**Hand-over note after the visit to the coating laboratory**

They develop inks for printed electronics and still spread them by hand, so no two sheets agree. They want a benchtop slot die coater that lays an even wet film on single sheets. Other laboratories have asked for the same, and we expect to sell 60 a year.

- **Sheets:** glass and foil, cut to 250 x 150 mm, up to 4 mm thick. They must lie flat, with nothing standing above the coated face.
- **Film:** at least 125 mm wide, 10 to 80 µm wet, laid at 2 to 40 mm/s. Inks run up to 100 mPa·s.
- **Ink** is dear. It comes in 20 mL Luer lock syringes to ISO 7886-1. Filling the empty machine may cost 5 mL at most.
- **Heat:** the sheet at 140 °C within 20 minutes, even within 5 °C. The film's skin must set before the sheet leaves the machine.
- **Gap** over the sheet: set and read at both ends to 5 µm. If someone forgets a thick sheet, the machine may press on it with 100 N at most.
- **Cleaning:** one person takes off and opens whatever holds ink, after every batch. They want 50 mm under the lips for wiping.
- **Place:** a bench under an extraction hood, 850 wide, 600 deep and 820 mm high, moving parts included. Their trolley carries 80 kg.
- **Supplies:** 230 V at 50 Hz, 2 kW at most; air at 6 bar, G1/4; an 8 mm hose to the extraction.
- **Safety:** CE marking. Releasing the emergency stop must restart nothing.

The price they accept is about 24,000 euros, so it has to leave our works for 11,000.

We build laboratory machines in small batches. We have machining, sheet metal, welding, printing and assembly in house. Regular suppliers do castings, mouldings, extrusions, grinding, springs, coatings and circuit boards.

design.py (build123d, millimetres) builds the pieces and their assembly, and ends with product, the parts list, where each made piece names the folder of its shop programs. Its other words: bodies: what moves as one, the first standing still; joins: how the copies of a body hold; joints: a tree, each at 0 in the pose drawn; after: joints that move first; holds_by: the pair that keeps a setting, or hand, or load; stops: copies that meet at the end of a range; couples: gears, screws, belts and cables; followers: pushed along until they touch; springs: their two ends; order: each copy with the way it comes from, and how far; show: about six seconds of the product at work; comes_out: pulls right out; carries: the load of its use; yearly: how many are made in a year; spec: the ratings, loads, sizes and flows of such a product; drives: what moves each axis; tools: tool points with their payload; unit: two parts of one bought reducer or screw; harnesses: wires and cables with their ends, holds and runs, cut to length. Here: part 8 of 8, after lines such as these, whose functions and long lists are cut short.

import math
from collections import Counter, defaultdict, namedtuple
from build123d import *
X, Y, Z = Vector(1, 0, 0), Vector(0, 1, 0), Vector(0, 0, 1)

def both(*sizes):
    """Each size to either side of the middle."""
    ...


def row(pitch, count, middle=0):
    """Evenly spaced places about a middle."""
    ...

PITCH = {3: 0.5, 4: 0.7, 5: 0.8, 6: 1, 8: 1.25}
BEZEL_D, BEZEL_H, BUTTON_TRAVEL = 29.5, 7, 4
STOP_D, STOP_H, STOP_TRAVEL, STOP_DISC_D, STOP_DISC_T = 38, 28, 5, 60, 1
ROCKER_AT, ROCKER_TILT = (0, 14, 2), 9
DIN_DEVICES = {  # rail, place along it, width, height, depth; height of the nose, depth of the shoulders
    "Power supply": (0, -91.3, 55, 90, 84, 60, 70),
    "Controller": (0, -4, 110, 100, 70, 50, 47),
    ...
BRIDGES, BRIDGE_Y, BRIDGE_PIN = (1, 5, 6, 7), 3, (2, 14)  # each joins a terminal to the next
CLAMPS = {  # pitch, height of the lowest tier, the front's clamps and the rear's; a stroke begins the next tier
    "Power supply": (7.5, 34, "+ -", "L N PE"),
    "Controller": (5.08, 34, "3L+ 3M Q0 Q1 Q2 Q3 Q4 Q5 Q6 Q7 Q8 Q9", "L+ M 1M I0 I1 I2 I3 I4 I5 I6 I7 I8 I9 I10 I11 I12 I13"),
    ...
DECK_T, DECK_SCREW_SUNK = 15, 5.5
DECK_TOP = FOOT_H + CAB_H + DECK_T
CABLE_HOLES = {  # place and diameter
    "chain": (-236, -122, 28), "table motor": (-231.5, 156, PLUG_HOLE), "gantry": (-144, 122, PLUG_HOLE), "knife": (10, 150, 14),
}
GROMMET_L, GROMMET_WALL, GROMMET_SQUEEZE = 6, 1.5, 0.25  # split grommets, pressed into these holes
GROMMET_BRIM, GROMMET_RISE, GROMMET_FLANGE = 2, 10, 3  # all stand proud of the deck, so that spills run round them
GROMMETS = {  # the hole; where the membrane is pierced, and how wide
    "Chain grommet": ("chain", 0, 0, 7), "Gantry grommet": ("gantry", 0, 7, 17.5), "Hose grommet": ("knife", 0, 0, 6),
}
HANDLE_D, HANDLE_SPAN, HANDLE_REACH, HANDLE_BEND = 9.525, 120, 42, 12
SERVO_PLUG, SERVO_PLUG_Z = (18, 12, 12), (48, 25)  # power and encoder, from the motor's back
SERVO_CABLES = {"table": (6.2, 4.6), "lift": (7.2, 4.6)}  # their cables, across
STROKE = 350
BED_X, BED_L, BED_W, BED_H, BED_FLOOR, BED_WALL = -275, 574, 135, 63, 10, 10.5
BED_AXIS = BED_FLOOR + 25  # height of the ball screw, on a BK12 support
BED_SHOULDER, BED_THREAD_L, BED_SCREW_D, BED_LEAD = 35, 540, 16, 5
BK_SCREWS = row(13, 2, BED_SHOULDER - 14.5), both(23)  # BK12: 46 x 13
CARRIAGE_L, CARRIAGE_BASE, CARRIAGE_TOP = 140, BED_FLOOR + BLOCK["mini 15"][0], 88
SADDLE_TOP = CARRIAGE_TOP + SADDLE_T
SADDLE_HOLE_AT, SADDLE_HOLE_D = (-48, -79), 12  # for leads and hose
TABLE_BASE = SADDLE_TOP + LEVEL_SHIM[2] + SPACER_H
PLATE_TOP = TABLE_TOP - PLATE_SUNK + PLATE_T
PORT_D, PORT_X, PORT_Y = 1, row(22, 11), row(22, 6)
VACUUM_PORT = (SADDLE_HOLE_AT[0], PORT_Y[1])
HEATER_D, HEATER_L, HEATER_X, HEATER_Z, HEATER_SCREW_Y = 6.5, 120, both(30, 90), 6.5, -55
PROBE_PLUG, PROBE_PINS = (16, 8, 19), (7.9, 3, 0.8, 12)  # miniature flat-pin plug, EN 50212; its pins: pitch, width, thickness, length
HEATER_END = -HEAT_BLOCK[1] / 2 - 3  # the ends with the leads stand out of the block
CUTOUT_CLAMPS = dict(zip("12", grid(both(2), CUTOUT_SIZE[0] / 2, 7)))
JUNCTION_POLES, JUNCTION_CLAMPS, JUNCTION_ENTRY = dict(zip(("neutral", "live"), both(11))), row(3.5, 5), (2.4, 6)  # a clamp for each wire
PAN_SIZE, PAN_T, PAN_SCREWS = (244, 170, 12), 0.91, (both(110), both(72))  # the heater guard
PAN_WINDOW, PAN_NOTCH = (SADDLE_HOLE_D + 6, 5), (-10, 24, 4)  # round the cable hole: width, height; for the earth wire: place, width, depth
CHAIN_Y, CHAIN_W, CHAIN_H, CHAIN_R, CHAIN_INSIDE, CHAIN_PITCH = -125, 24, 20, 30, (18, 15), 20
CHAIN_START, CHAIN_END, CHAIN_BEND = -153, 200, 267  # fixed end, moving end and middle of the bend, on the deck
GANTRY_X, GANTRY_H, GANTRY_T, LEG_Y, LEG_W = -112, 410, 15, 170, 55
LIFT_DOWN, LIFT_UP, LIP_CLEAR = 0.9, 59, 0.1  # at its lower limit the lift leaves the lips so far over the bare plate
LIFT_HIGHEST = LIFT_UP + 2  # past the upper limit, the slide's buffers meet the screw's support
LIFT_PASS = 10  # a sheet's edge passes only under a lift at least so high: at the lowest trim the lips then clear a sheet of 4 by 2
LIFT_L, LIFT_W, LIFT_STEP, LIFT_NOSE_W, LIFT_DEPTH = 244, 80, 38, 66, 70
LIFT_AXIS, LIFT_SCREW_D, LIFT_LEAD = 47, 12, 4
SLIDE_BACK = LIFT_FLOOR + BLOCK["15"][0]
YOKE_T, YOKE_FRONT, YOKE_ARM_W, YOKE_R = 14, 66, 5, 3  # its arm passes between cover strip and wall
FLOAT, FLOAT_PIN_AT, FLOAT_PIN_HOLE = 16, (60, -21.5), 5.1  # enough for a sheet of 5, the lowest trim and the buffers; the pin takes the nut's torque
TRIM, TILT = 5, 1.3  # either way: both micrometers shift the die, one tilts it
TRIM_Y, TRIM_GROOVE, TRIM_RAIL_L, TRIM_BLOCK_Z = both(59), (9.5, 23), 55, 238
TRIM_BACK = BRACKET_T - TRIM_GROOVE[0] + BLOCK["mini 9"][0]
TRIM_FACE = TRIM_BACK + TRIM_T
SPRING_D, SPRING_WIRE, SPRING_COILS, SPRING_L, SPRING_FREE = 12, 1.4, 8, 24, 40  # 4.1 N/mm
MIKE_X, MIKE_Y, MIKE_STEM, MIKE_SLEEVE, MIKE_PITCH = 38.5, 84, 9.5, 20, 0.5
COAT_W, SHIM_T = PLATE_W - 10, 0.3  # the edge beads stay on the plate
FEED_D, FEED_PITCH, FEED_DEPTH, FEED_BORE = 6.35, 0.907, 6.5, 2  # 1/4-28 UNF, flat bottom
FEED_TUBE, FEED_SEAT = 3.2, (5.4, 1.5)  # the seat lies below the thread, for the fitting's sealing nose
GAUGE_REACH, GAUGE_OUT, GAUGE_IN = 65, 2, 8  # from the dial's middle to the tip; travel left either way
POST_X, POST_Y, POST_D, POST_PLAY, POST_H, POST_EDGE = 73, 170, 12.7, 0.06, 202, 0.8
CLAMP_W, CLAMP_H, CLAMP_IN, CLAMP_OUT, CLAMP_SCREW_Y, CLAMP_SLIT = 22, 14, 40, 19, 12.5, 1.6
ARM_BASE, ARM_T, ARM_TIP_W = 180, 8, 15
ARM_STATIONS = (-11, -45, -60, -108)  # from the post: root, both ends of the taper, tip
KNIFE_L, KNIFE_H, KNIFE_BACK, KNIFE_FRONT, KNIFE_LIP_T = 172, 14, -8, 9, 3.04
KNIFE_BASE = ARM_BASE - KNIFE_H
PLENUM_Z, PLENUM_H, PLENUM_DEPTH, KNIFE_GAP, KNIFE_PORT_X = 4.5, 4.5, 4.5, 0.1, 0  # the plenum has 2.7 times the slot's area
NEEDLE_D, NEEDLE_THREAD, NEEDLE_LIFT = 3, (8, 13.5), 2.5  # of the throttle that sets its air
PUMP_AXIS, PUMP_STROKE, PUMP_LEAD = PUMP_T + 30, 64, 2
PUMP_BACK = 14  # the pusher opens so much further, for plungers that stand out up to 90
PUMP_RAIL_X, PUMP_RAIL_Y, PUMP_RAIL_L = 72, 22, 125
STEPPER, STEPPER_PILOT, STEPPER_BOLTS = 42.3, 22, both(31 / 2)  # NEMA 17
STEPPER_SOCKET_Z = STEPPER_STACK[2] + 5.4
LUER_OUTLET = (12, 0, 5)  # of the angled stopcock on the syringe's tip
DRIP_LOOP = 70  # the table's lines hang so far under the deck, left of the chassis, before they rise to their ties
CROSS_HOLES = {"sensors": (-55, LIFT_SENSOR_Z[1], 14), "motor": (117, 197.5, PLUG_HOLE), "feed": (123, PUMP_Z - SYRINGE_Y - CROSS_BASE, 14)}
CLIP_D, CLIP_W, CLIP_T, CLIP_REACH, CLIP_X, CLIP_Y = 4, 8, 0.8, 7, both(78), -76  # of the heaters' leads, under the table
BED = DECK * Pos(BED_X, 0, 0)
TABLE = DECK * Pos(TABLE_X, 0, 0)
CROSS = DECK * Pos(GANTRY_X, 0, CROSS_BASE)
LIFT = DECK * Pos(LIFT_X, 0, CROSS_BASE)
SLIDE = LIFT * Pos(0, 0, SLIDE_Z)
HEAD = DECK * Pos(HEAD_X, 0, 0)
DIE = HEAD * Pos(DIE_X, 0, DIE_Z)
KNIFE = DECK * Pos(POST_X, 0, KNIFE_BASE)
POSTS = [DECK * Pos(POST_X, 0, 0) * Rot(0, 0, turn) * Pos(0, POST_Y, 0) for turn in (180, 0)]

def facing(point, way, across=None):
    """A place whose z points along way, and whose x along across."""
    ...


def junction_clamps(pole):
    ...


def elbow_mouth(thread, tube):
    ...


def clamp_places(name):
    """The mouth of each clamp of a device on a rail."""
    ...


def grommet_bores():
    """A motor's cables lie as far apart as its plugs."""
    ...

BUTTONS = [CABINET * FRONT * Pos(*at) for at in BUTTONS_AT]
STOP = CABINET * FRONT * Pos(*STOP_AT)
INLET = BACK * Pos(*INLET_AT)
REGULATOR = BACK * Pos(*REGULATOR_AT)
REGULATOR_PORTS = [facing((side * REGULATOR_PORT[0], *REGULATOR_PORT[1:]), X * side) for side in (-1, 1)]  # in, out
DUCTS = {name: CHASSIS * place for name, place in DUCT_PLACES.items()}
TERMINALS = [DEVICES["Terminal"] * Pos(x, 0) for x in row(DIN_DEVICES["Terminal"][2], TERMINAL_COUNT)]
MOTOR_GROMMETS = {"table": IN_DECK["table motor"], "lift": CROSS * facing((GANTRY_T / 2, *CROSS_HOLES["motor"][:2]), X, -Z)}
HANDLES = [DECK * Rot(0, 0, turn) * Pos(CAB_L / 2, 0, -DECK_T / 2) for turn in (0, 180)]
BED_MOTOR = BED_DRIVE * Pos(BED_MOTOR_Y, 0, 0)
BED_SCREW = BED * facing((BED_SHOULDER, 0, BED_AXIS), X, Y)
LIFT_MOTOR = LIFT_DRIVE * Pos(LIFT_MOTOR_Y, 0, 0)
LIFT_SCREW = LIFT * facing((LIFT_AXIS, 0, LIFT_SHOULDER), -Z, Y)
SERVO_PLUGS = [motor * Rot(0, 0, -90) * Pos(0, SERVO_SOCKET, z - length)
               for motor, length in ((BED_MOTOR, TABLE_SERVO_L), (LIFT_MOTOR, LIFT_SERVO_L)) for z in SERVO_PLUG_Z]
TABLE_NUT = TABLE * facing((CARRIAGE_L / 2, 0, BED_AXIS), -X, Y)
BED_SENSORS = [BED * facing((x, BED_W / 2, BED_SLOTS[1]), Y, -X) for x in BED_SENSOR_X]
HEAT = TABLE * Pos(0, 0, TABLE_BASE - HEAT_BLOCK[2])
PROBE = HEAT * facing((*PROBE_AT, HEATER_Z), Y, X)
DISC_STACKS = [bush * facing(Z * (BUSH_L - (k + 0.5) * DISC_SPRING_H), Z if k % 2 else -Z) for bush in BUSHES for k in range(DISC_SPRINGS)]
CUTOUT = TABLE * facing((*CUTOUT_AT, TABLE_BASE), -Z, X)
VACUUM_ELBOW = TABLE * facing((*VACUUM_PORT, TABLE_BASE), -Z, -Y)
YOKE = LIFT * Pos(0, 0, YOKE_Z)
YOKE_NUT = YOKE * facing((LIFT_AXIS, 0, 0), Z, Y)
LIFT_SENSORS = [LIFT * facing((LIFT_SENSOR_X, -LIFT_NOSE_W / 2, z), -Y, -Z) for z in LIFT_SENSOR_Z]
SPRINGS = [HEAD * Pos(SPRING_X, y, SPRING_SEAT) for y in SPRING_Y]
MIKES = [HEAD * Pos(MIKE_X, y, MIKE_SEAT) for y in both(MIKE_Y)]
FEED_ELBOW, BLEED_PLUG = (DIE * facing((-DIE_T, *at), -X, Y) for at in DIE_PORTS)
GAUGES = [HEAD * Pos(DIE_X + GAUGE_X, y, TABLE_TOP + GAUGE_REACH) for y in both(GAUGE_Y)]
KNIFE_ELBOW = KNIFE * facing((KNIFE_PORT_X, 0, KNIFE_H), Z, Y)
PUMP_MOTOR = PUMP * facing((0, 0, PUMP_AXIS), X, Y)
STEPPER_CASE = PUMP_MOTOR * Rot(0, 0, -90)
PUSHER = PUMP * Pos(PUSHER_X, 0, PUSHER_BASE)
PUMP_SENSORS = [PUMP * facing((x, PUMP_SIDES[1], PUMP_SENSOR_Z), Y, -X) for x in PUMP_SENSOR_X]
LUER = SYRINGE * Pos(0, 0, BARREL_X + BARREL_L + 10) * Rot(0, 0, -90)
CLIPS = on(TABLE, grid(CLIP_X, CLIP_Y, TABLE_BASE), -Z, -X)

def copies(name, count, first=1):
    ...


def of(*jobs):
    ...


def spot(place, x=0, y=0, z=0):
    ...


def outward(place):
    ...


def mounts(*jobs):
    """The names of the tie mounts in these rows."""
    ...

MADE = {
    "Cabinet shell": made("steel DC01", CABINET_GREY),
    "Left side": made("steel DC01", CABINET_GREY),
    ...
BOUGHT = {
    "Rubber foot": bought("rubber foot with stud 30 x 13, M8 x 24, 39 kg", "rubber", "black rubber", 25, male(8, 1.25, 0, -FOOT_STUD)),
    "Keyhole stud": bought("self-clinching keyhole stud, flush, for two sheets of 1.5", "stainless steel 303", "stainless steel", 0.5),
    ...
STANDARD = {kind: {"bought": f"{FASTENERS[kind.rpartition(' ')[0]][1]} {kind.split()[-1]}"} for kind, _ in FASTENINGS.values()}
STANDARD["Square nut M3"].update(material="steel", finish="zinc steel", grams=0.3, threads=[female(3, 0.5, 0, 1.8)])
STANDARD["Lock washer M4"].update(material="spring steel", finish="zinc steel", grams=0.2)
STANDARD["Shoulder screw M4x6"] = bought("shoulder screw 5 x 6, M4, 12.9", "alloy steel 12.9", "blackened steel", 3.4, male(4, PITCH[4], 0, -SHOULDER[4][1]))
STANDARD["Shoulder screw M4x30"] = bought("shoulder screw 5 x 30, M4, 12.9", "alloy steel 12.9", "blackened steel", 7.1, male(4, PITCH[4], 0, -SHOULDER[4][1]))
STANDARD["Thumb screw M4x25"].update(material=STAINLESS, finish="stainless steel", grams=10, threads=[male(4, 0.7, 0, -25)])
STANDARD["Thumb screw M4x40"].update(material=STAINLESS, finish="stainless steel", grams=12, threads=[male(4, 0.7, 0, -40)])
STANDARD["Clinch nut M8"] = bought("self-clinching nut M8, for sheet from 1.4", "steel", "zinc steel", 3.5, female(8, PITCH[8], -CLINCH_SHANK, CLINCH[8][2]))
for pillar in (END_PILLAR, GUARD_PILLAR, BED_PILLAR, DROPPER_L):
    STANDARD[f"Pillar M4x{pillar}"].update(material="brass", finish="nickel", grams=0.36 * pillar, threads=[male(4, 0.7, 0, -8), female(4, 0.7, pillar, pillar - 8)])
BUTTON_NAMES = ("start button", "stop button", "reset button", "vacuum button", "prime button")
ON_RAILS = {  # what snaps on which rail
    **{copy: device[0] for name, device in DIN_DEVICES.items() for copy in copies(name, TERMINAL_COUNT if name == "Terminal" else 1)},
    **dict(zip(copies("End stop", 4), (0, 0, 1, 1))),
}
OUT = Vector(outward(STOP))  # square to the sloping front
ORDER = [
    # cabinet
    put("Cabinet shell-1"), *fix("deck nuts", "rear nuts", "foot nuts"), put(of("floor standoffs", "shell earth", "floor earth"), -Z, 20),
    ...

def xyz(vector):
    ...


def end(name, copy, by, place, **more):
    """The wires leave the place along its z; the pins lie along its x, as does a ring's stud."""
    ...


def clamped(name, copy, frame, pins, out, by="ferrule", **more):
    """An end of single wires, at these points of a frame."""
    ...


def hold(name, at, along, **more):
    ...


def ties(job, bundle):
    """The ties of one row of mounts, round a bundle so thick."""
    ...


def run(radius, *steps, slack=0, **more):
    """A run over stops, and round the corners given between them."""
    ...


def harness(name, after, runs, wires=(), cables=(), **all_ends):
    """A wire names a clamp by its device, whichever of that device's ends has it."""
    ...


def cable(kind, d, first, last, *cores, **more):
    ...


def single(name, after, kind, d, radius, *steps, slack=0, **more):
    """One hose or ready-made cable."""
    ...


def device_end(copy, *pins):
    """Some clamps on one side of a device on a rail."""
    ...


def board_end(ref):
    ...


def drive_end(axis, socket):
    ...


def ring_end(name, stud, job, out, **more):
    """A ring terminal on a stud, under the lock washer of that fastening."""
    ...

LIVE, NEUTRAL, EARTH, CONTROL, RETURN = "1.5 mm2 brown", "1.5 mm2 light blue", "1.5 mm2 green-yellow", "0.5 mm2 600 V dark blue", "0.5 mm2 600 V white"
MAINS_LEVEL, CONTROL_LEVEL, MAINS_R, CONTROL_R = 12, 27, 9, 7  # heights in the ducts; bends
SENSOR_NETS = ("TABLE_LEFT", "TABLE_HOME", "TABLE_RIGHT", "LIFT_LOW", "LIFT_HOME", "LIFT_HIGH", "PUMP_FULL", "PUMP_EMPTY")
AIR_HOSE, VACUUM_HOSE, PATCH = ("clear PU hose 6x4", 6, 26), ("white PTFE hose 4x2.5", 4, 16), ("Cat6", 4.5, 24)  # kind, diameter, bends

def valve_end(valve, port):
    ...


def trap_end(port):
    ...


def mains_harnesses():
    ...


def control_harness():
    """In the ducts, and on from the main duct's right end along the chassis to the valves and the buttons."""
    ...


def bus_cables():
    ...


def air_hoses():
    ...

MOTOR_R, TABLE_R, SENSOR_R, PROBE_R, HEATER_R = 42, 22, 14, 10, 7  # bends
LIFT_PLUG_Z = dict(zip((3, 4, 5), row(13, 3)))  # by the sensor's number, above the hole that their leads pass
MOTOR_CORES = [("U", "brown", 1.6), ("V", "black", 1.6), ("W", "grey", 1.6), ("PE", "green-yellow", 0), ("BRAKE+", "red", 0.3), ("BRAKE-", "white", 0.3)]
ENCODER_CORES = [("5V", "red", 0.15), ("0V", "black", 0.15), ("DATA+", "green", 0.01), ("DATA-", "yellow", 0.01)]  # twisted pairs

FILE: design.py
def servo_cables(axis, brake):
    """The ends at the motor, the grips in its grommet, the ends at the drive, and the power and encoder cables."""
    first = 2 * ("table", "lift").index(axis)
    plugs = [end(f"{axis} {name}", f"{axis.title()} motor case-1", by, SERVO_PLUGS[k] * facing((-SERVO_PLUG[0] / 2, SERVO_PLUG[1] / 2), -X, Z),
                 drawn=f"Servo plug-{k + 1}") for k, (name, by) in enumerate((("motor", "Mini-Fit 2x3"), ("encoder", "Micro-Fit 2x2")), first)]
    sockets = [drive_end(axis, name) for name in ("motor", "encoder")]
    place, grommet = MOTOR_GROMMETS[axis], f"{axis.title()} motor grommet-1"
    grips = [hold(f"{plug.name} grip", spot(place, x), place.z_axis.direction, by=grommet, after=grommet) for plug, x in zip(plugs, grommet_bores())]
    kinds = (("6x0.5", MOTOR_CORES) if brake else ("4x0.5", MOTOR_CORES[:4])), ("4x0.14", ENCODER_CORES)
    return plugs, grips, sockets, [
        cable(f"{kind} screened cable", d, plug, socket,
              *[(net if net == "PE" else f"{axis.upper()}_{net}", str(k), str(k), *rest) for k, (net, *rest) in enumerate(cores, 1)])
        for (kind, cores), d, plug, socket in zip(kinds, SERVO_CABLES[axis], plugs, sockets)]


def sensor_end(k):
    """The lead leaves at a corner: downward on the bed, toward the cross plate on the lift, or on the pump along the rail."""
    place = (BED_SENSORS + LIFT_SENSORS + PUMP_SENSORS)[k]
    lead_at = facing((-6, -5, 10.5), -X, Z) if SENSOR_NETS[k].startswith("PUMP") else facing((-4, -7, 10.5), -Y, Z)
    return end(SENSOR_NETS[k].lower().replace("_", " "), f"Fork sensor-{k + 1}", "lead", place * lead_at)


def deck_hole(name, z):
    return Vector(*CABLE_HOLES[name][:2], z)


def table_motor_harness():
    plugs, grips, sockets, cables = servo_cables("table", brake=False)
    hung = ties("table motor ties", 10.8)
    corner = hung[-1].start - hung[-1].way * ((hung[-1].start.Y - hung[0].start.Y) / hung[-1].way.Y)
    runs = [*(run(MOTOR_R, plug, grip, (plug.start.X, plug.start.Y, hung[0].start.Z), hung[0]) for plug, grip in zip(plugs, grips)),
            run(MOTOR_R + 10, *hung[:-1], corner, hung[-1]),
            *(run(MOTOR_R, hung[-1], socket) for socket in sockets)]
    return harness("Table motor", "Servo plug-4", runs, cables=cables)


def sensor_cable(k, first, last):
    """From a sensor or its plug pair, to that pair or the sensor block."""
    pins = [[f"{tier}{k + 1}" for tier in "PMS"] if stop.words["by"] == "ferrule" else "123" for stop in (first, last)]
    return cable("3x0.14 cable", 3, first, last, *zip(("+24V", "GND", SENSOR_NETS[k]), *pins, ("brown", "blue", "black"), [0.02] * 3))


def lift_plug(k, way, mate):
    """One half of a sensor's plug pair behind the cross plate, at which the lift comes off."""
    y, z, _ = CROSS_HOLES["sensors"]
    name = f"{sensor_end(k).name} plug"
    return end(name, None, "JST SM 3", CROSS * facing((-23, y + 45, z + LIFT_PLUG_Z[k]), way, X), mates=f"{mate}.{name}", keyed="label")


def lift_sensor_harness(k):
    plug, sensor = lift_plug(k, -Y, "Gantry"), sensor_end(k)
    in_plate = Vector(spot(CROSS, GANTRY_T - 3, *CROSS_HOLES["sensors"][:2])) + Z * LIFT_PLUG_Z[k] / 4
    way = run(SENSOR_R, sensor, in_plate + X * 12, (plug.start.X, in_plate.Y, in_plate.Z), plug, slack=5)
    return harness(f"Sensor {sensor.name}", of("pump")[-1], [way], cables=[sensor_cable(k, sensor, plug)], fitted_in_place=True)


def gantry_harness():
    """Lift motor, pump motor and all eight sensors: down the rear upright's back, and through the deck."""
    plugs, grips, sockets, cables = servo_cables("lift", brake=True)
    sensors = [lift_plug(k, Y, f"Sensor {sensor_end(k).name}") if k in LIFT_PLUG_Z else sensor_end(k) for k in range(len(SENSOR_NETS))]
    block, board = device_end("Sensor block", *CLAMPS["Sensor block"][3].replace("/", " ").split()), board_end("J3")
    stepper = end("pump motor", "Pump motor case-1", "JST PH 6", STEPPER_CASE * facing((0, -STEPPER / 2, STEPPER_SOCKET_Z), -Y, X))
    cables += [sensor_cable(k, sensor, block) for k, sensor in enumerate(sensors)]
    cables.append(cable("4x0.22 cable", 4.7, stepper, board, *zip(("A2", "A1", "B1", "B2"), "4136", "1234", ("green", "black", "red", "blue"), [1.2] * 4)))

    upright, hung, (riser,) = ties("upright ties", 15.8)[::-1], [ties("gantry ties", d)[k] for k, d in enumerate((17.1, 13.5))], ties("riser tie", 6)
    cross, bed = [ties("cross ties", d)[k] for k, d in enumerate((4.7, 4.7, 10))], ties("bed ties", 6)[::-1]
    back, down, level = cross[2].start, upright[0].start, hung[0].start
    on_top = hold("over the riser", (back.X, riser.start.Y + 20, back.Z), Y)
    under_pump = hold("pump sensors", sensors[7].start + Y * 25, Y)
    in_deck = hold("over the deck", (down.X, level.Y, DECK_TOP + GROMMET_RISE + 4), Z)  # the bed's cables rise to it, so that no drip follows them in
    crest = in_deck.start + Z * 24
    runs = [
        run(20, stepper, (*xyz(stepper.start)[:2], back.Z), *cross), *(run(2 * SENSOR_R, sensors[k], cross[2]) for k in LIFT_PLUG_Z),
        run(20, cross[2], on_top, (back.X - 12, down.Y, back.Z), upright[0], cover="spiral"),
        run(SENSOR_R, sensors[6], *(sensors[7].start + Y * y - Z * 5.5 for y in (-55, 0)), under_pump, dressed=True), run(SENSOR_R, sensors[7], under_pump),
        run(SENSOR_R, under_pump, (*xyz(riser.start)[:2], under_pump.start.Z), riser, (*xyz(riser.start)[:2], back.Z), on_top),
        *(run(MOTOR_R, plug, grip, (down.X - 4, *xyz(plug.start)[1:]), upright[0]) for plug, grip in zip(plugs, grips)),
        run(MOTOR_R + 5, *upright, in_deck, (down.X, level.Y, level.Z), *hung, cover="spiral"),
        *(run(SENSOR_R, sensor, (*xyz(sensor.start)[:2], bed[0].start.Z), bed[0]) for sensor in sensors[1:3]),
        run(SENSOR_R, *bed, crest, in_deck), run(SENSOR_R, sensors[0], (*xyz(sensors[0].start)[:2], crest.Z - 4), crest, in_deck),
        run(24, hung[0], ties("bar ties", 10.2)[2], block, cover="ties"),
        *(run(MOTOR_R, hung[1], socket) for socket in sockets), run(22, hung[1], ties("bar ties", 4.7)[3], board),
    ]
    return harness("Gantry", of("pump")[-1], runs, cables=cables, fitted_in_place=True)


def table_harness():
    """Heating, earth, probe and vacuum: from under the table round a service loop, through the chain, and along the deck's underside."""
    heaters = [end(f"heater {k}", f"Cartridge heater-{k}", "lead", HEAT * facing((x, HEATER_END, HEATER_Z), -Y, X)) for k, x in enumerate(HEATER_X, 1)]
    probe = end("probe", "Temperature probe-1", "push-pull 2", PROBE * facing(Z * -2 * PROBE_PLUG[2], -Z, X), drawn="Probe socket-1", after="Probe socket-1")
    cutout = clamped("cut-out", "Thermal cutout-1", CUTOUT, CUTOUT_CLAMPS, Y, "screw", after="Thermal cutout-1")
    neutral, live = (clamped(pole, "Heater terminal block-1", HEAT, junction_clamps(pole), -Y, "screw", after="Heater terminal block-1") for pole in JUNCTION_POLES)
    earth = ring_end("table earth", "table earth", "table bond nut", -X, after=of("table earth nut")[0])
    elbow = end("table vacuum", "Vacuum elbow-1", "fitting", VACUUM_ELBOW * elbow_mouth(5, 4), after="Vacuum elbow-1")
    clips = [hold(f"clip {k}", spot(place, z=CLIP_T + CLIP_D / 2), X, by=f"Cable clip-{k}") for k, place in enumerate(CLIPS, 1)]
    forks = [hold(f"to {stop.name}", (stop.start.X, *xyz(clips[0].start)[1:]), X) for stop in (neutral, live, cutout)]
    in_plate = hold("jacket's end", spot(TABLE, *SADDLE_HOLE_AT, CARRIAGE_TOP + 5), Z, by="strip", body="table")
    (looped,), (towed,), (fixed,), left_ties = (ties(job, 7.5) for job in ("loop tie", "tow tie", "chain tie", "left ties"))
    middle, under = [ties("middle ties", d)[k] for k, d in enumerate((7.5, 4, 4))], left_ties[0].start
    (hole_x, out_y, _), (apex_x, apex_y, level) = in_plate.start, looped.start
    gripped = hold("in the grommet", deck_hole("chain", DECK_TOP + GROMMET_RISE - GROMMET_WALL / 2), Z, by="Chain grommet-1", after="Chain grommet-1")
    crest, sag = gripped.start + Z * 1.3 * TABLE_R, deck_hole("chain", DECK_TOP - DECK_T - DRIP_LOOP)
    (low,) = ties("heater tie", 6.6)
    module, trap = device_end("Analogue module", "0+", "0-"), trap_end("in")
    terminals = clamped("terminals", "Terminal-4", TERMINALS[3], {
        pin: clamp_places("Terminal")["4"] + X * x for pin, x in zip(("N", "L", "PE"), row(DIN_DEVICES["Terminal"][2], 3))}, Y)
    runs = [
        run(HEATER_R, heaters[0], clips[0], in_plate, cover="sleeve"), run(HEATER_R, heaters[3], clips[1], *forks[::-1], in_plate, cover="sleeve"),
        *(run(HEATER_R, stop, to, cover="sleeve") for stop, to in zip((heaters[1], heaters[2], neutral, live, cutout), (forks[0], forks[1], *forks))),
        run(PROBE_R, probe, in_plate),
        run(HEATER_R, earth, spot(TABLE, PAN_NOTCH[0], -PAN_SIZE[1] / 2, SADDLE_TOP + PAN_SIZE[2] - 1), in_plate, slack=6),
        run(VACUUM_HOSE[2], elbow, (hole_x, out_y, elbow.start.Z), in_plate, slack=1),
        run(out_y - apex_y, in_plate, (hole_x, out_y, level - 10), (apex_x, out_y, level), looped, (apex_x, towed.start.Y, level), towed),
        run(CHAIN_R, towed, *((CHAIN_BEND + CHAIN_R, CHAIN_Y, DECK_TOP + CHAIN_H / 2 + z) for z in (2 * CHAIN_R, 0)), fixed, chain=True),
        run(TABLE_R, fixed, crest + X * 1.5 * TABLE_R, crest, gripped, sag + Z * 20, (under.X, sag.Y, sag.Z), (under.X, sag.Y + 2 * TABLE_R, sag.Z), *left_ties,
            (under.X, middle[0].start.Y, under.Z), middle[0]),
        run(TABLE_R, *middle, *ties("trap tie", VACUUM_HOSE[1]), trap), run(TABLE_R, middle[0], low),
        run(15, low, module.start + Y * 20, module), run(18, low, ties("bar ties", 3.8)[0], terminals),
    ]
    wires = [
        ("HEAT", "jacket's end.1", "cut-out.1", "0.5 mm2 PTFE brown", 3.5), ("HEATERS", "cut-out.2", "live.5", "0.5 mm2 PTFE brown", 3.5),
        ("N1", "jacket's end.2", "neutral.5", "0.5 mm2 PTFE blue", 3.5), ("PE", "jacket's end.3", "table earth.1", "0.5 mm2 PTFE green-yellow"),
        *[(net, f"{heater.name}.{pin}", f"{pole.name}.{k}", "AWG20 PTFE white", 0.9)
          for k, heater in enumerate(heaters, 1) for pin, (net, pole) in enumerate((("HEATERS", live), ("N1", neutral)), 1)],
    ]
    cables = [cable("3x0.5 PTFE chain cable", 3.8, terminals, in_plate, ("HEAT", "L", "1", "brown", 3.5), ("N1", "N", "2", "blue", 3.5), ("PE", "PE", "3", "green-yellow", 0)),
              cable("2x0.14 PTFE thermocouple chain cable", 2.8, probe, module, ("PROBE+", "1", "0+", "green", 0), ("PROBE-", "2", "0-", "white", 0)),
              cable(*VACUUM_HOSE[:2], elbow, trap)]
    # All ends under the table are clamped or plugged while it lies on its back; the loop is drawn down through the carriage plate as it is lowered
    return harness("Table", of("table")[-1], runs, wires, cables, fitted_in_place=True)


def earth_straps():
    """To both covers, with slack to set them aside, and across the spacers to the carriage plate, which bears the heater guard."""
    terminal = device_end("Terminal-6", "4")
    cover = ring_end("cover earth", "cover earth", "cover bond nut", X, after=of("cover earth nut")[0])
    behind = Vector(terminal.start.X, cover.start.Y - 5, terminal.start.Z)
    table, carriage = (ring_end(job, job, job, -X) for job in ("table strap", "carriage strap"))
    floor, side = ring_end("floor earth", "floor earth", "floor bond nut", -Y), ring_end("side earth", "side earth", "side bond nut", -Z, after=of("side earth nut")[0])
    return [
        harness("Cover earth", "Lift motor grommet-1", [run(MAINS_R, terminal, behind, (behind + cover.start) / 2 + Z * 55, cover)],
                [("PE", "Terminal-6.4", "cover earth.1", EARTH)]),
        harness("Side earth", "Lift motor grommet-1", [run(3 * MAINS_R, floor, (floor.start.X, side.start.Y - 30, floor.start.Z), side)],
                [("PE", "floor earth.1", "side earth.1", EARTH)]),
        harness("Carriage earth", *of("carriage strap"), [run(1.5 * MAINS_R, table, carriage)],
                [("PE", "table strap.1", "carriage strap.1", "1.5 mm2 PTFE green-yellow")]),
    ]


def deck_lines():
    """The deck's earth, the air knife's hose, and the feed tube from the syringe to the die."""
    stud, terminal = ring_end("deck earth", "deck earth", "deck earth", X), device_end("Terminal-7", "4")
    valve, hung = valve_end(0, 0), ties("hose ties", AIR_HOSE[1])
    knife = end("air knife", "Knife fitting-1", "fitting", KNIFE_ELBOW * elbow_mouth(5, 6))
    on_arm = hold("on the arm", spot(POSTS[1], 0, ARM_STATIONS[2] - 15, ARM_BASE + ARM_T + AIR_HOSE[1] / 2), Y, tie="Knife arm-2")
    under = hung[0].start
    gripped = hold("in the grommet", deck_hole("knife", DECK_TOP + GROMMET_RISE - GROMMET_WALL / 2), Z, by="Hose grommet-1", after="Hose grommet-1")
    syringe = end("syringe", "Luer adapter-1", "fitting", LUER * facing(LUER_OUTLET, X))
    die = end("die", "Feed elbow-1", "fitting", FEED_ELBOW * elbow_mouth(FEED_D, FEED_TUBE))
    return [
        harness("Deck earth", *of("deck earth"), [run(MAINS_R, stud, ties("bar ties", 3)[1], terminal)], [("PE", "deck earth.1", "Terminal-7.4", EARTH)]),
        single("Knife air", "@air knife", *AIR_HOSE, valve, (*xyz(valve.start)[:2], under.Z), *hung, (under.X, 135, under.Z), deck_hole("knife", under.Z - 15),
               gripped, deck_hole("knife", on_arm.start.Z + 15), on_arm.start + Y * 32, on_arm, knife),
        single("Feed tube", of("die")[-1], f"white PTFE hose {FEED_TUBE}x1.6", FEED_TUBE, 30, syringe, syringe.start + X * 95, die.start + Y * 55, die),
    ]


# Supplies, and what each feeds. The lines themselves go under "harnesses".
#   230 V 50 Hz, 6 A: inlet (fuse 10 A) - two links - its switch - filter - breaker - power supply, and contactor - both servo drives and the heater fuse.
#     Servo drive 1 - lift motor with brake (6 x 0.5), servo drive 2 - table motor (4 x 0.5), and an encoder cable each.
#     Heater fuse (5 A) - heater relay - cut-out - terminal block - four heaters, 3.5 A: 3 x 0.5 with earth, through the chain.
#     Earth wires go to cabinet, chassis, both covers, deck, table, carriage plate and both servo motors.
#   24 V, 3.6 of 4.2 A: controller, analogue module, touch panel, safety relay, contactor coil, the drives' logic and brake, pump board, two valves, fan.
#     Inputs: four buttons, the safety relay's state, eight fork sensors (3 x 0.14 each, behind 1 A), vacuum switch; the probe goes through the chain to the analogue module.
#     The emergency stop's two contacts go to the safety relay, which drops the contactor, takes the torque off both drives, and cuts off the pump board
#     and the controller's outputs, so that the heater relay opens and both valves vent. The reset button, and nothing else, closes it again.
#     Ethernet joins the controller to the touch panel and the drives.
#   Air, 6 bar: regulator - bulkhead - manifold - valve 1 - air knife, and valve 2 - ejector - exhaust union in the rear wall.
#   Vacuum: table - chain - trap outside the rear wall - ejector and vacuum switch.
#     Ports that a small sheet leaves open are masked with film. The switch is set to -0.6 bar: with ports open, the hose alone shows it -0.35.
product = {
    "name": "Benchtop slot die coater",
    "yearly": 60,
    "pieces": {**{name: {"folder": name.lower().replace(" ", "_"), **piece} for name, piece in MADE.items()}, **BOUGHT, **STANDARD},
    "bodies": {
        "frame": ["Cabinet shell-1"],
        "table": ["Table carriage-1", *copies("Table block", 4), "Table ball nut-1", "Grease nipple-1", *copies("Buffer", 2, 3), "Sensor flag-1",
                  "Carriage plate-1", "Chain bracket-1", "Heater guard-1", "Insulating board-1", *copies("Table spacer", 4), "Table-1", "Vacuum seal-1",
                  "Vacuum plate-1", *copies("Zero pad", 2), "Heater block-1", *copies("Cartridge heater", 4), "Temperature probe-1",
                  "Thermal cutout-1", "Vacuum elbow-1", "Priming tray-1", "Drip tray-1", *copies("Tray end", 4), *copies("Tray spacer", 6),
                  "Chain end-1", *copies("Levelling shim", 4), *copies("Plate clamp", 3), "Probe socket-1", "Heater terminal block-1",
                  *copies("Table bush", 4), *copies("Thrust washer", 4), *copies("Disc spring", len(DISC_STACKS)),
                  *of("carriage", "table nut", "table flag", "carriage plate", "chain bracket", "heater guard", "vacuum plate", "heater block",
                      "heaters", "zero pads", "cut-out", "table earth", "table earth nut", "table bond nut washer", "table bond nut", "table", "trays",
                      "heater terminals", "loop tie", "table strap washer", "table strap", "carriage strap washer", "carriage strap",
                      "clips", "tow tie", "tow tie nut", "chain end", "chain end nuts"), *copies("Cable clip", 2), *mounts("tow tie", "loop tie")],
        "table screw": ["Table ball screw-1", "Table support inner-1", "Table lock nut-1", "Table bearing inner-1", "Table circlip-1",
                        "Table screw pulley-1", *of("table screw pulley")],
        "table rotor": ["Table motor shaft-1", "Motor pulley-1", *of("table motor pulley")],
        "yoke": ["Nut yoke-1", "Lift ball nut-1", "Grease nipple-2", "Lift flag-1", *of("lift nut", "lift flag")],
        "head": ["Lift slide-1", "Lift block-1", *copies("Buffer", 2, 5), "Head bracket-1",
                 *copies("Trim rail", 2), *copies("Trim spring", 2), *copies("Micrometer bracket", 2), *copies("Micrometer sleeve", 2),
                 *of("lift slide", "float pin", "head bracket", "trim rails", "micrometer brackets", "micrometers")],
        "lift screw": ["Lift ball screw-1", "Lift support inner-1", "Lift lock nut-1", "Lift bearing inner-1", "Lift circlip-1",
                       "Lift screw pulley-1", *of("lift screw pulley")],
        "lift rotor": ["Lift motor shaft-1", "Motor pulley-2", *of("lift motor pulley")],
        "trim slide": ["Trim slide-1", *copies("Trim block", 2), *copies("Spring lug", 2),
                       *of("spring lugs", "trim slide", "tilt pin", "tilt washers", "tilt locks")],
        "die": ["Die carrier-1", "Die back-1", "Die shim-1", "Die front-1", "Feed elbow-1", "Bleed plug-1",
                *copies("Gauge clamp", 2), *copies("Gauge case", 2), *of("die pins", "die dowels", "die bolts", "die", "gauge clamps", "gauges")],
        "front thimble": ["Micrometer spindle-1"],
        "rear thimble": ["Micrometer spindle-2"],
        "front plunger": ["Gauge plunger-1"],
        "rear plunger": ["Gauge plunger-2"],
        "pusher": ["Pump pusher-1", "Pump block-1", "Pump nut-1", "Syringe keeper-1", "Syringe plunger-1", "Sensor flag-2",
                   *of("pump nut", "pusher", "plunger keeper", "pump flag")],
        "pump screw": ["Pump lead screw-1"],
        **{name: [cap] for name, cap in zip(BUTTON_NAMES, copies("Button cap", 5))},
        "emergency stop": ["Stop head-1"],
        "rocker": ["Mains rocker-1"],
        "air knife": ["Knife body-1", "Knife lip-1", "Knife fitting-1", *copies("Knife arm", 2), *copies("Post clamp", 2),
                      *of("knife lip", "knife arms", "post clamps")],
        "needle": ["Knife needle-1"],
        "stopcock": ["Stopcock plug-1"],
    },
    "joins": [
        ["Left side-1", "Cabinet shell-1", "weld"], ["Right side-1", "Cabinet shell-1", "weld"],  # TIG, dressed flush
        *[[collar, f"Handle-{k // 2 + 1}", "weld"] for k, collar in enumerate(copies("Handle collar", 4))],  # TIG
        *[[end, "Priming tray-1", "weld"] for end in copies("Tray end", 2)], *[[end, "Drip tray-1", "weld"] for end in copies("Tray end", 2, 3)],  # TIG, tight
        *[[end, "Pump tray-1", "weld"] for end in copies("Pump tray end", 2)],
        *[[nut, "Cabinet shell-1", "press"] for nut in of("deck nuts", "rear nuts", "foot nuts", "floor standoffs", "shell earth", "floor earth")],
        [*of("left deck nut"), "Left side-1", "press"], [*of("right deck nut"), "Right side-1", "press"], [*of("cover earth"), "Rear cover-1", "press"],
        *[[nut, "Right side-1", "press"] for nut in of("side nuts")], *[[stud, "Side cover-1", "press"] for stud in copies("Keyhole stud", 4) + of("side earth")],
        *[[nut, "Chassis-1", "press"] for nut in of("chassis nuts", "valve nuts", "board standoffs", "chassis earth")],
        *[[copy, f"Device rail-{rail + 1}", "snap"] for copy, rail in ON_RAILS.items()],
        *[[f"{name} duct lid-1", f"{name} duct-1", "snap"] for name in DUCTS],
        *[[bridge, f"Terminal-{k}", "press"] for bridge, k in zip(copies("Terminal bridge", len(BRIDGES)), BRIDGES)],
        *[[plug, f"{motor} motor case-1", "press"] for plug, motor in zip(copies("Servo plug", 4), ("Table", "Table", "Lift", "Lift"))],  # they latch
        ["Probe socket-1", "Temperature probe-1", "press"],  # its spring contacts grip the pins
        ["Hot surface sign-1", "Deck-1", "glue"],
        ["Touch glass-1", "Touch panel-1", "glue"], *[[clip, "Touch panel-1", "clamp"] for clip in copies("Panel clamp", 4)],
        ["Luer adapter-1", "Syringe barrel-1", "press"],  # a taper, which the syringe's threaded collar also locks
        *[[f"{name}-1", "Deck-1", "press"] for name in GROMMETS],
        ["Table motor grommet-1", "Deck-1", "press"], ["Lift motor grommet-1", "Cross plate-1", "press"],
        *[[pin, "Deck-1", "press"] for pin in of("bed dowels", "gantry dowels")], *[[pin, "Lift body-1", "press"] for pin in of("lift dowels")],
        *[[pin, "Die back-1", "press"] for pin in of("die dowels")], [*of("tilt pin"), "Trim slide-1", "press"],
        *[[pin, "Die carrier-1", "press"] for pin in of("die pins")],
        ["Table bearing inner-1", "Table ball screw-1", "press"], ["Lift bearing inner-1", "Lift ball screw-1", "press"],
        ["Table circlip-1", "Table ball screw-1", "snap"], ["Lift circlip-1", "Lift ball screw-1", "snap"],
    ],
    "joints": [
        {"name": "table", "type": "slide", "on": "frame", "moves": "table", "at": spot(TABLE, z=BED_AXIS), "axis": [1, 0, 0], "range": [-STROKE, 0]},
        {"name": "table screw", "type": "hinge", "on": "frame", "moves": "table screw", "at": spot(BED_SCREW), "axis": [1, 0, 0]},
        {"name": "table rotor", "type": "hinge", "on": "frame", "moves": "table rotor", "at": spot(BED_MOTOR), "axis": [1, 0, 0]},
        {"name": "lift", "type": "slide", "on": "frame", "moves": "yoke", "at": spot(YOKE_NUT), "axis": [0, 0, 1], "range": [-LIFT_DOWN, LIFT_HIGHEST]},
        {"name": "float", "type": "slide", "on": "yoke", "moves": "head", "at": spot(YOKE, *FLOAT_PIN_AT, YOKE_T / 2), "axis": [0, 0, 1], "range": [0, FLOAT],
         "holds_by": "load"},  # a sheet under the lips lifts the head, and it falls back on to the yoke
        {"name": "lift screw", "type": "hinge", "on": "frame", "moves": "lift screw", "at": spot(LIFT_SCREW), "axis": [0, 0, 1]},
        {"name": "lift rotor", "type": "hinge", "on": "frame", "moves": "lift rotor", "at": spot(LIFT_MOTOR), "axis": [0, 0, 1]},
        {"name": "trim", "type": "slide", "on": "head", "moves": "trim slide", "at": spot(HEAD, TRIM_BACK, 0, TRIM_BLOCK_Z), "axis": [0, 0, 1], "range": both(TRIM)},
        {"name": "tilt", "type": "hinge", "on": "trim slide", "moves": "die", "at": spot(HEAD, TRIM_FACE, 0, TRIM_BLOCK_Z), "axis": [1, 0, 0],
         "range": both(TILT), "after": {"lift": 20}, "holds_by": [of("tilt washers")[0], "Die carrier-1"]},
        *[{"name": f"{side} micrometer", "type": "screw", "on": "head", "moves": f"{side} thimble", "at": spot(place), "axis": [0, 0, 1],
           "pitch": MIKE_PITCH, "range": both(360 * TRIM / MIKE_PITCH), "after": {"lift": 20}} for side, place in zip(("front", "rear"), MIKES)],
        *[{"name": f"{side} gauge", "type": "slide", "on": "die", "moves": f"{side} plunger", "at": spot(place), "axis": [0, 0, 1],
           "range": [-GAUGE_OUT, GAUGE_IN]} for side, place in zip(("front", "rear"), GAUGES)],
        {"name": "pump", "type": "slide", "on": "frame", "moves": "pusher", "at": spot(PUSHER, y=PUMP_RAIL_Y), "axis": [0, 1, 0], "range": [-PUMP_BACK, PUMP_STROKE]},
        {"name": "pump screw", "type": "hinge", "on": "frame", "moves": "pump screw", "at": spot(PUMP_MOTOR), "axis": [0, 1, 0]},
        *[{"name": name, "type": "slide", "on": "frame", "moves": name, "at": spot(place, z=BEZEL_H), "axis": list(-OUT), "range": [0, BUTTON_TRAVEL]}
          for name, place in zip(BUTTON_NAMES, BUTTONS)],
        {"name": "emergency stop", "type": "slide", "on": "frame", "moves": "emergency stop", "at": spot(STOP, z=STOP_H), "axis": list(-OUT), "range": [0, STOP_TRAVEL]},
        {"name": "mains switch", "type": "hinge", "on": "frame", "moves": "rocker", "at": spot(INLET, *ROCKER_AT), "axis": [0, 0, 1], "range": [0, 2 * ROCKER_TILT]},
        {"name": "knife height", "type": "slide", "on": "frame", "moves": "air knife", "at": spot(POSTS[0], z=ARM_BASE - CLAMP_H / 2), "axis": [0, 0, 1],
         "range": [PLATE_TOP - KNIFE_BASE, POST_H - ARM_BASE], "comes_out": True, "holds_by": ["Post clamp-1", "Post-1"]},
        {"name": "knife air", "type": "screw", "on": "air knife", "moves": "needle", "at": spot(KNIFE_ELBOW), "axis": [0, 0, 1],
         "pitch": PITCH[NEEDLE_D], "range": [-360 * NEEDLE_LIFT / PITCH[NEEDLE_D], 0]},
        {"name": "stopcock", "type": "hinge", "on": "frame", "moves": "stopcock", "at": spot(LUER, z=LUER_OUTLET[2]), "axis": [0, 1, 0],
         "holds_by": ["Stopcock plug-1", "Luer adapter-1"]},
    ],
    "stops": [
        {"joint": "lift", "at": LIFT_HIGHEST, "between": ["Buffer-5", "Lift support-1"]},
        {"joint": "float", "at": 0, "between": ["Lift slide-1", "Nut yoke-1"]},
        {"joint": "float", "at": FLOAT, "between": [*of("float pin"), "Nut yoke-1"]},
    ],
    "couples": [
        {"follows": "table screw", "drive": "table", "ratio": -360 / BED_LEAD, "between": ["Table ball screw-1", "Table ball nut-1"], "unit": True},
        {"follows": "table rotor", "drive": "table screw", "between": ["Motor pulley-1", "Table screw pulley-1"], "belt": "Table belt-1"},
        {"follows": "lift screw", "drive": "lift", "ratio": -360 / LIFT_LEAD, "between": ["Lift ball screw-1", "Lift ball nut-1"], "unit": True},
        {"follows": "lift rotor", "drive": "lift screw", "between": ["Motor pulley-2", "Lift screw pulley-1"], "belt": "Lift belt-1"},
        {"follows": "pump screw", "drive": "pump", "ratio": -360 / PUMP_LEAD, "between": ["Pump lead screw-1", "Pump nut-1"], "unit": True},
    ],
    "followers": [
        {"joint": "trim", "between": ["Die carrier-1", *copies("Micrometer spindle", 2)], "toward": 1},
        {"joint": "front gauge", "between": ["Gauge plunger-1", "Table-1", "Zero pad-1"], "toward": -1},
        {"joint": "rear gauge", "between": ["Gauge plunger-2", "Table-1", "Zero pad-2"], "toward": -1},
    ],
    "springs": [{"copy": copy, "from": ["head", spot(place)], "to": ["trim slide", spot(place, z=SPRING_L)]} for copy, place in zip(copies("Trim spring", 2), SPRINGS)],
    "drives": [  # 0.64 N m rated and 1.9 peak, through belt and ball screw at 0.87
        {"joint": "table", "by": ["Table motor case-1", "Table motor shaft-1"], "rated": 700, "peak": 2050, "speed": 250, "brake": False},
        {"joint": "lift", "by": ["Lift motor case-1", "Lift motor shaft-1"], "rated": 870, "peak": 2550, "speed": 50, "brake": True},
        {"joint": "pump", "by": ["Pump motor case-1", "Pump lead screw-1"], "rated": 200, "peak": 200, "speed": 5, "brake": False},
    ],
    "tools": [{"on": "Vacuum plate-1", "at": spot(TABLE, z=PLATE_TOP), "payload_kg": 2},
              {"on": "Die back-1", "at": spot(DIE), "payload_kg": 0.1}],
    "carries": [{"on": ["Vacuum plate-1"], "newtons": 20}],
    "harnesses": [*mains_harnesses(), control_harness(), *bus_cables(), *air_hoses(),
                  table_motor_harness(), *map(lift_sensor_harness, LIFT_PLUG_Z), gantry_harness(), table_harness(), *earth_straps(), *deck_lines()],
    "order": ORDER,
    "show": [
        {"move": {"start button": BUTTON_TRAVEL}, "seconds": 0.2},
        {"move": {"start button": 0, "lift": 45}, "seconds": 1.4},
        {"move": {"table": -STROKE}, "seconds": 2.2},
        {"move": {"lift": LIFT_PASS, "pump": 14}, "seconds": 3, "steady": True},  # fills the empty die with 4.4 mL, over the tray
        {"move": {"table": -295}, "seconds": 0.5},  # the gauges are clear of the table
        {"move": {"lift": 0}, "seconds": 1, "steady": True},  # the sheet is under the lips by now
        {"move": {"table": -69, "pump": 24}, "seconds": 4.5, "steady": True},  # 226 of the plate's length at 50 mm/s, a wet film of 0.1
        {"move": {"lift": LIFT_PASS}, "seconds": 0.4},
        {"move": {"lift": 20, "table": 0}, "seconds": 0.8},
    ],

    "spec": {
        "size": [752, 526, 728],
        "grams": 68000,
        "volts": 230,
        "watts": 1400,
        "mates": [
            ["Cabinet shell-1", "22 hole", spot(BUTTONS[0]), outward(BUTTONS[0])],
            ["Motor plate-1", "servo 60 input", spot(LIFT_MOTOR), [0, 0, -1]],
            ["Pump motor bracket-1", "NEMA 17 mount", spot(PUMP_MOTOR), [0, -1, 0]],
            ["Table carriage-1", "nut housing 16", spot(TABLE_NUT), [1, 0, 0]],
            ["Bed-1", "BK 12 base", spot(BED, sum(BK_SCREWS[0]) / 2, 0, BED_FLOOR), [0, 0, 1]],
            ["Lift top plate-1", "FK 10 mount", spot(LIFT, LIFT_AXIS, 0, LIFT_L), [0, 0, -1]],
            ["Lift slide-1", "flange block 15 table", spot(SLIDE, SLIDE_BACK), [-1, 0, 0]],
            ["Filter regulator-1", "G1/4 port", spot(REGULATOR * REGULATOR_PORTS[0]), [1, 0, 0]],
            ["Knife fitting-1", "push-in 6"],
        ],
        "work": [
            {"drive": "table", "by": "motor", "out": "table", "travel": STROKE, "newtons": 100, "rated": 700},
            {"drive": "lift", "by": "motor", "out": "lift", "travel": LIFT_DOWN + LIFT_UP, "newtons": 100, "rated": 870},
            {"drive": "pump", "by": "motor", "out": "pump", "travel": PUMP_STROKE, "newtons": 63, "rated": 200},  # 2 bar in the syringe
        ],
        "loads": [{"in": "Die back-1", "bar": 6}, {"in": "Knife body-1", "bar": 6},
                  *[{"on": copy, "newtons": 335, "way": [0, 0, 1], "at": spot(place, HANDLE_REACH)} for copy, place in zip(copies("Handle", 2), HANDLES)]],
        "hot": dict.fromkeys(copies("Cartridge heater", 4), 230),  # the sheaths at full power, with the table at 160
        "flows": [
            {"of": "coating liquid", "bar": 2, "in": spot(FEED_ELBOW * elbow_mouth(FEED_D, FEED_TUBE), z=-3), "out": spot(DIE, SHIM_T / 2, 0, 0.5), "bore": SHIM_T},
            {"of": "air", "bar": 6, "in": spot(KNIFE_ELBOW * elbow_mouth(5, 6), z=-3), "out": spot(KNIFE, KNIFE_BACK + KNIFE_GAP / 2, 0, 0.5), "bore": KNIFE_GAP},
            {"of": "vacuum", "bar": 0.6, "in": spot(TABLE, PORT_X[-1], PORT_Y[-1], PLATE_TOP - 1), "out": spot(TABLE, VACUUM_PORT[0], VACUUM_PORT[1] - 13, TABLE_BASE - 5), "bore": PORT_D},
        ],
    },
}
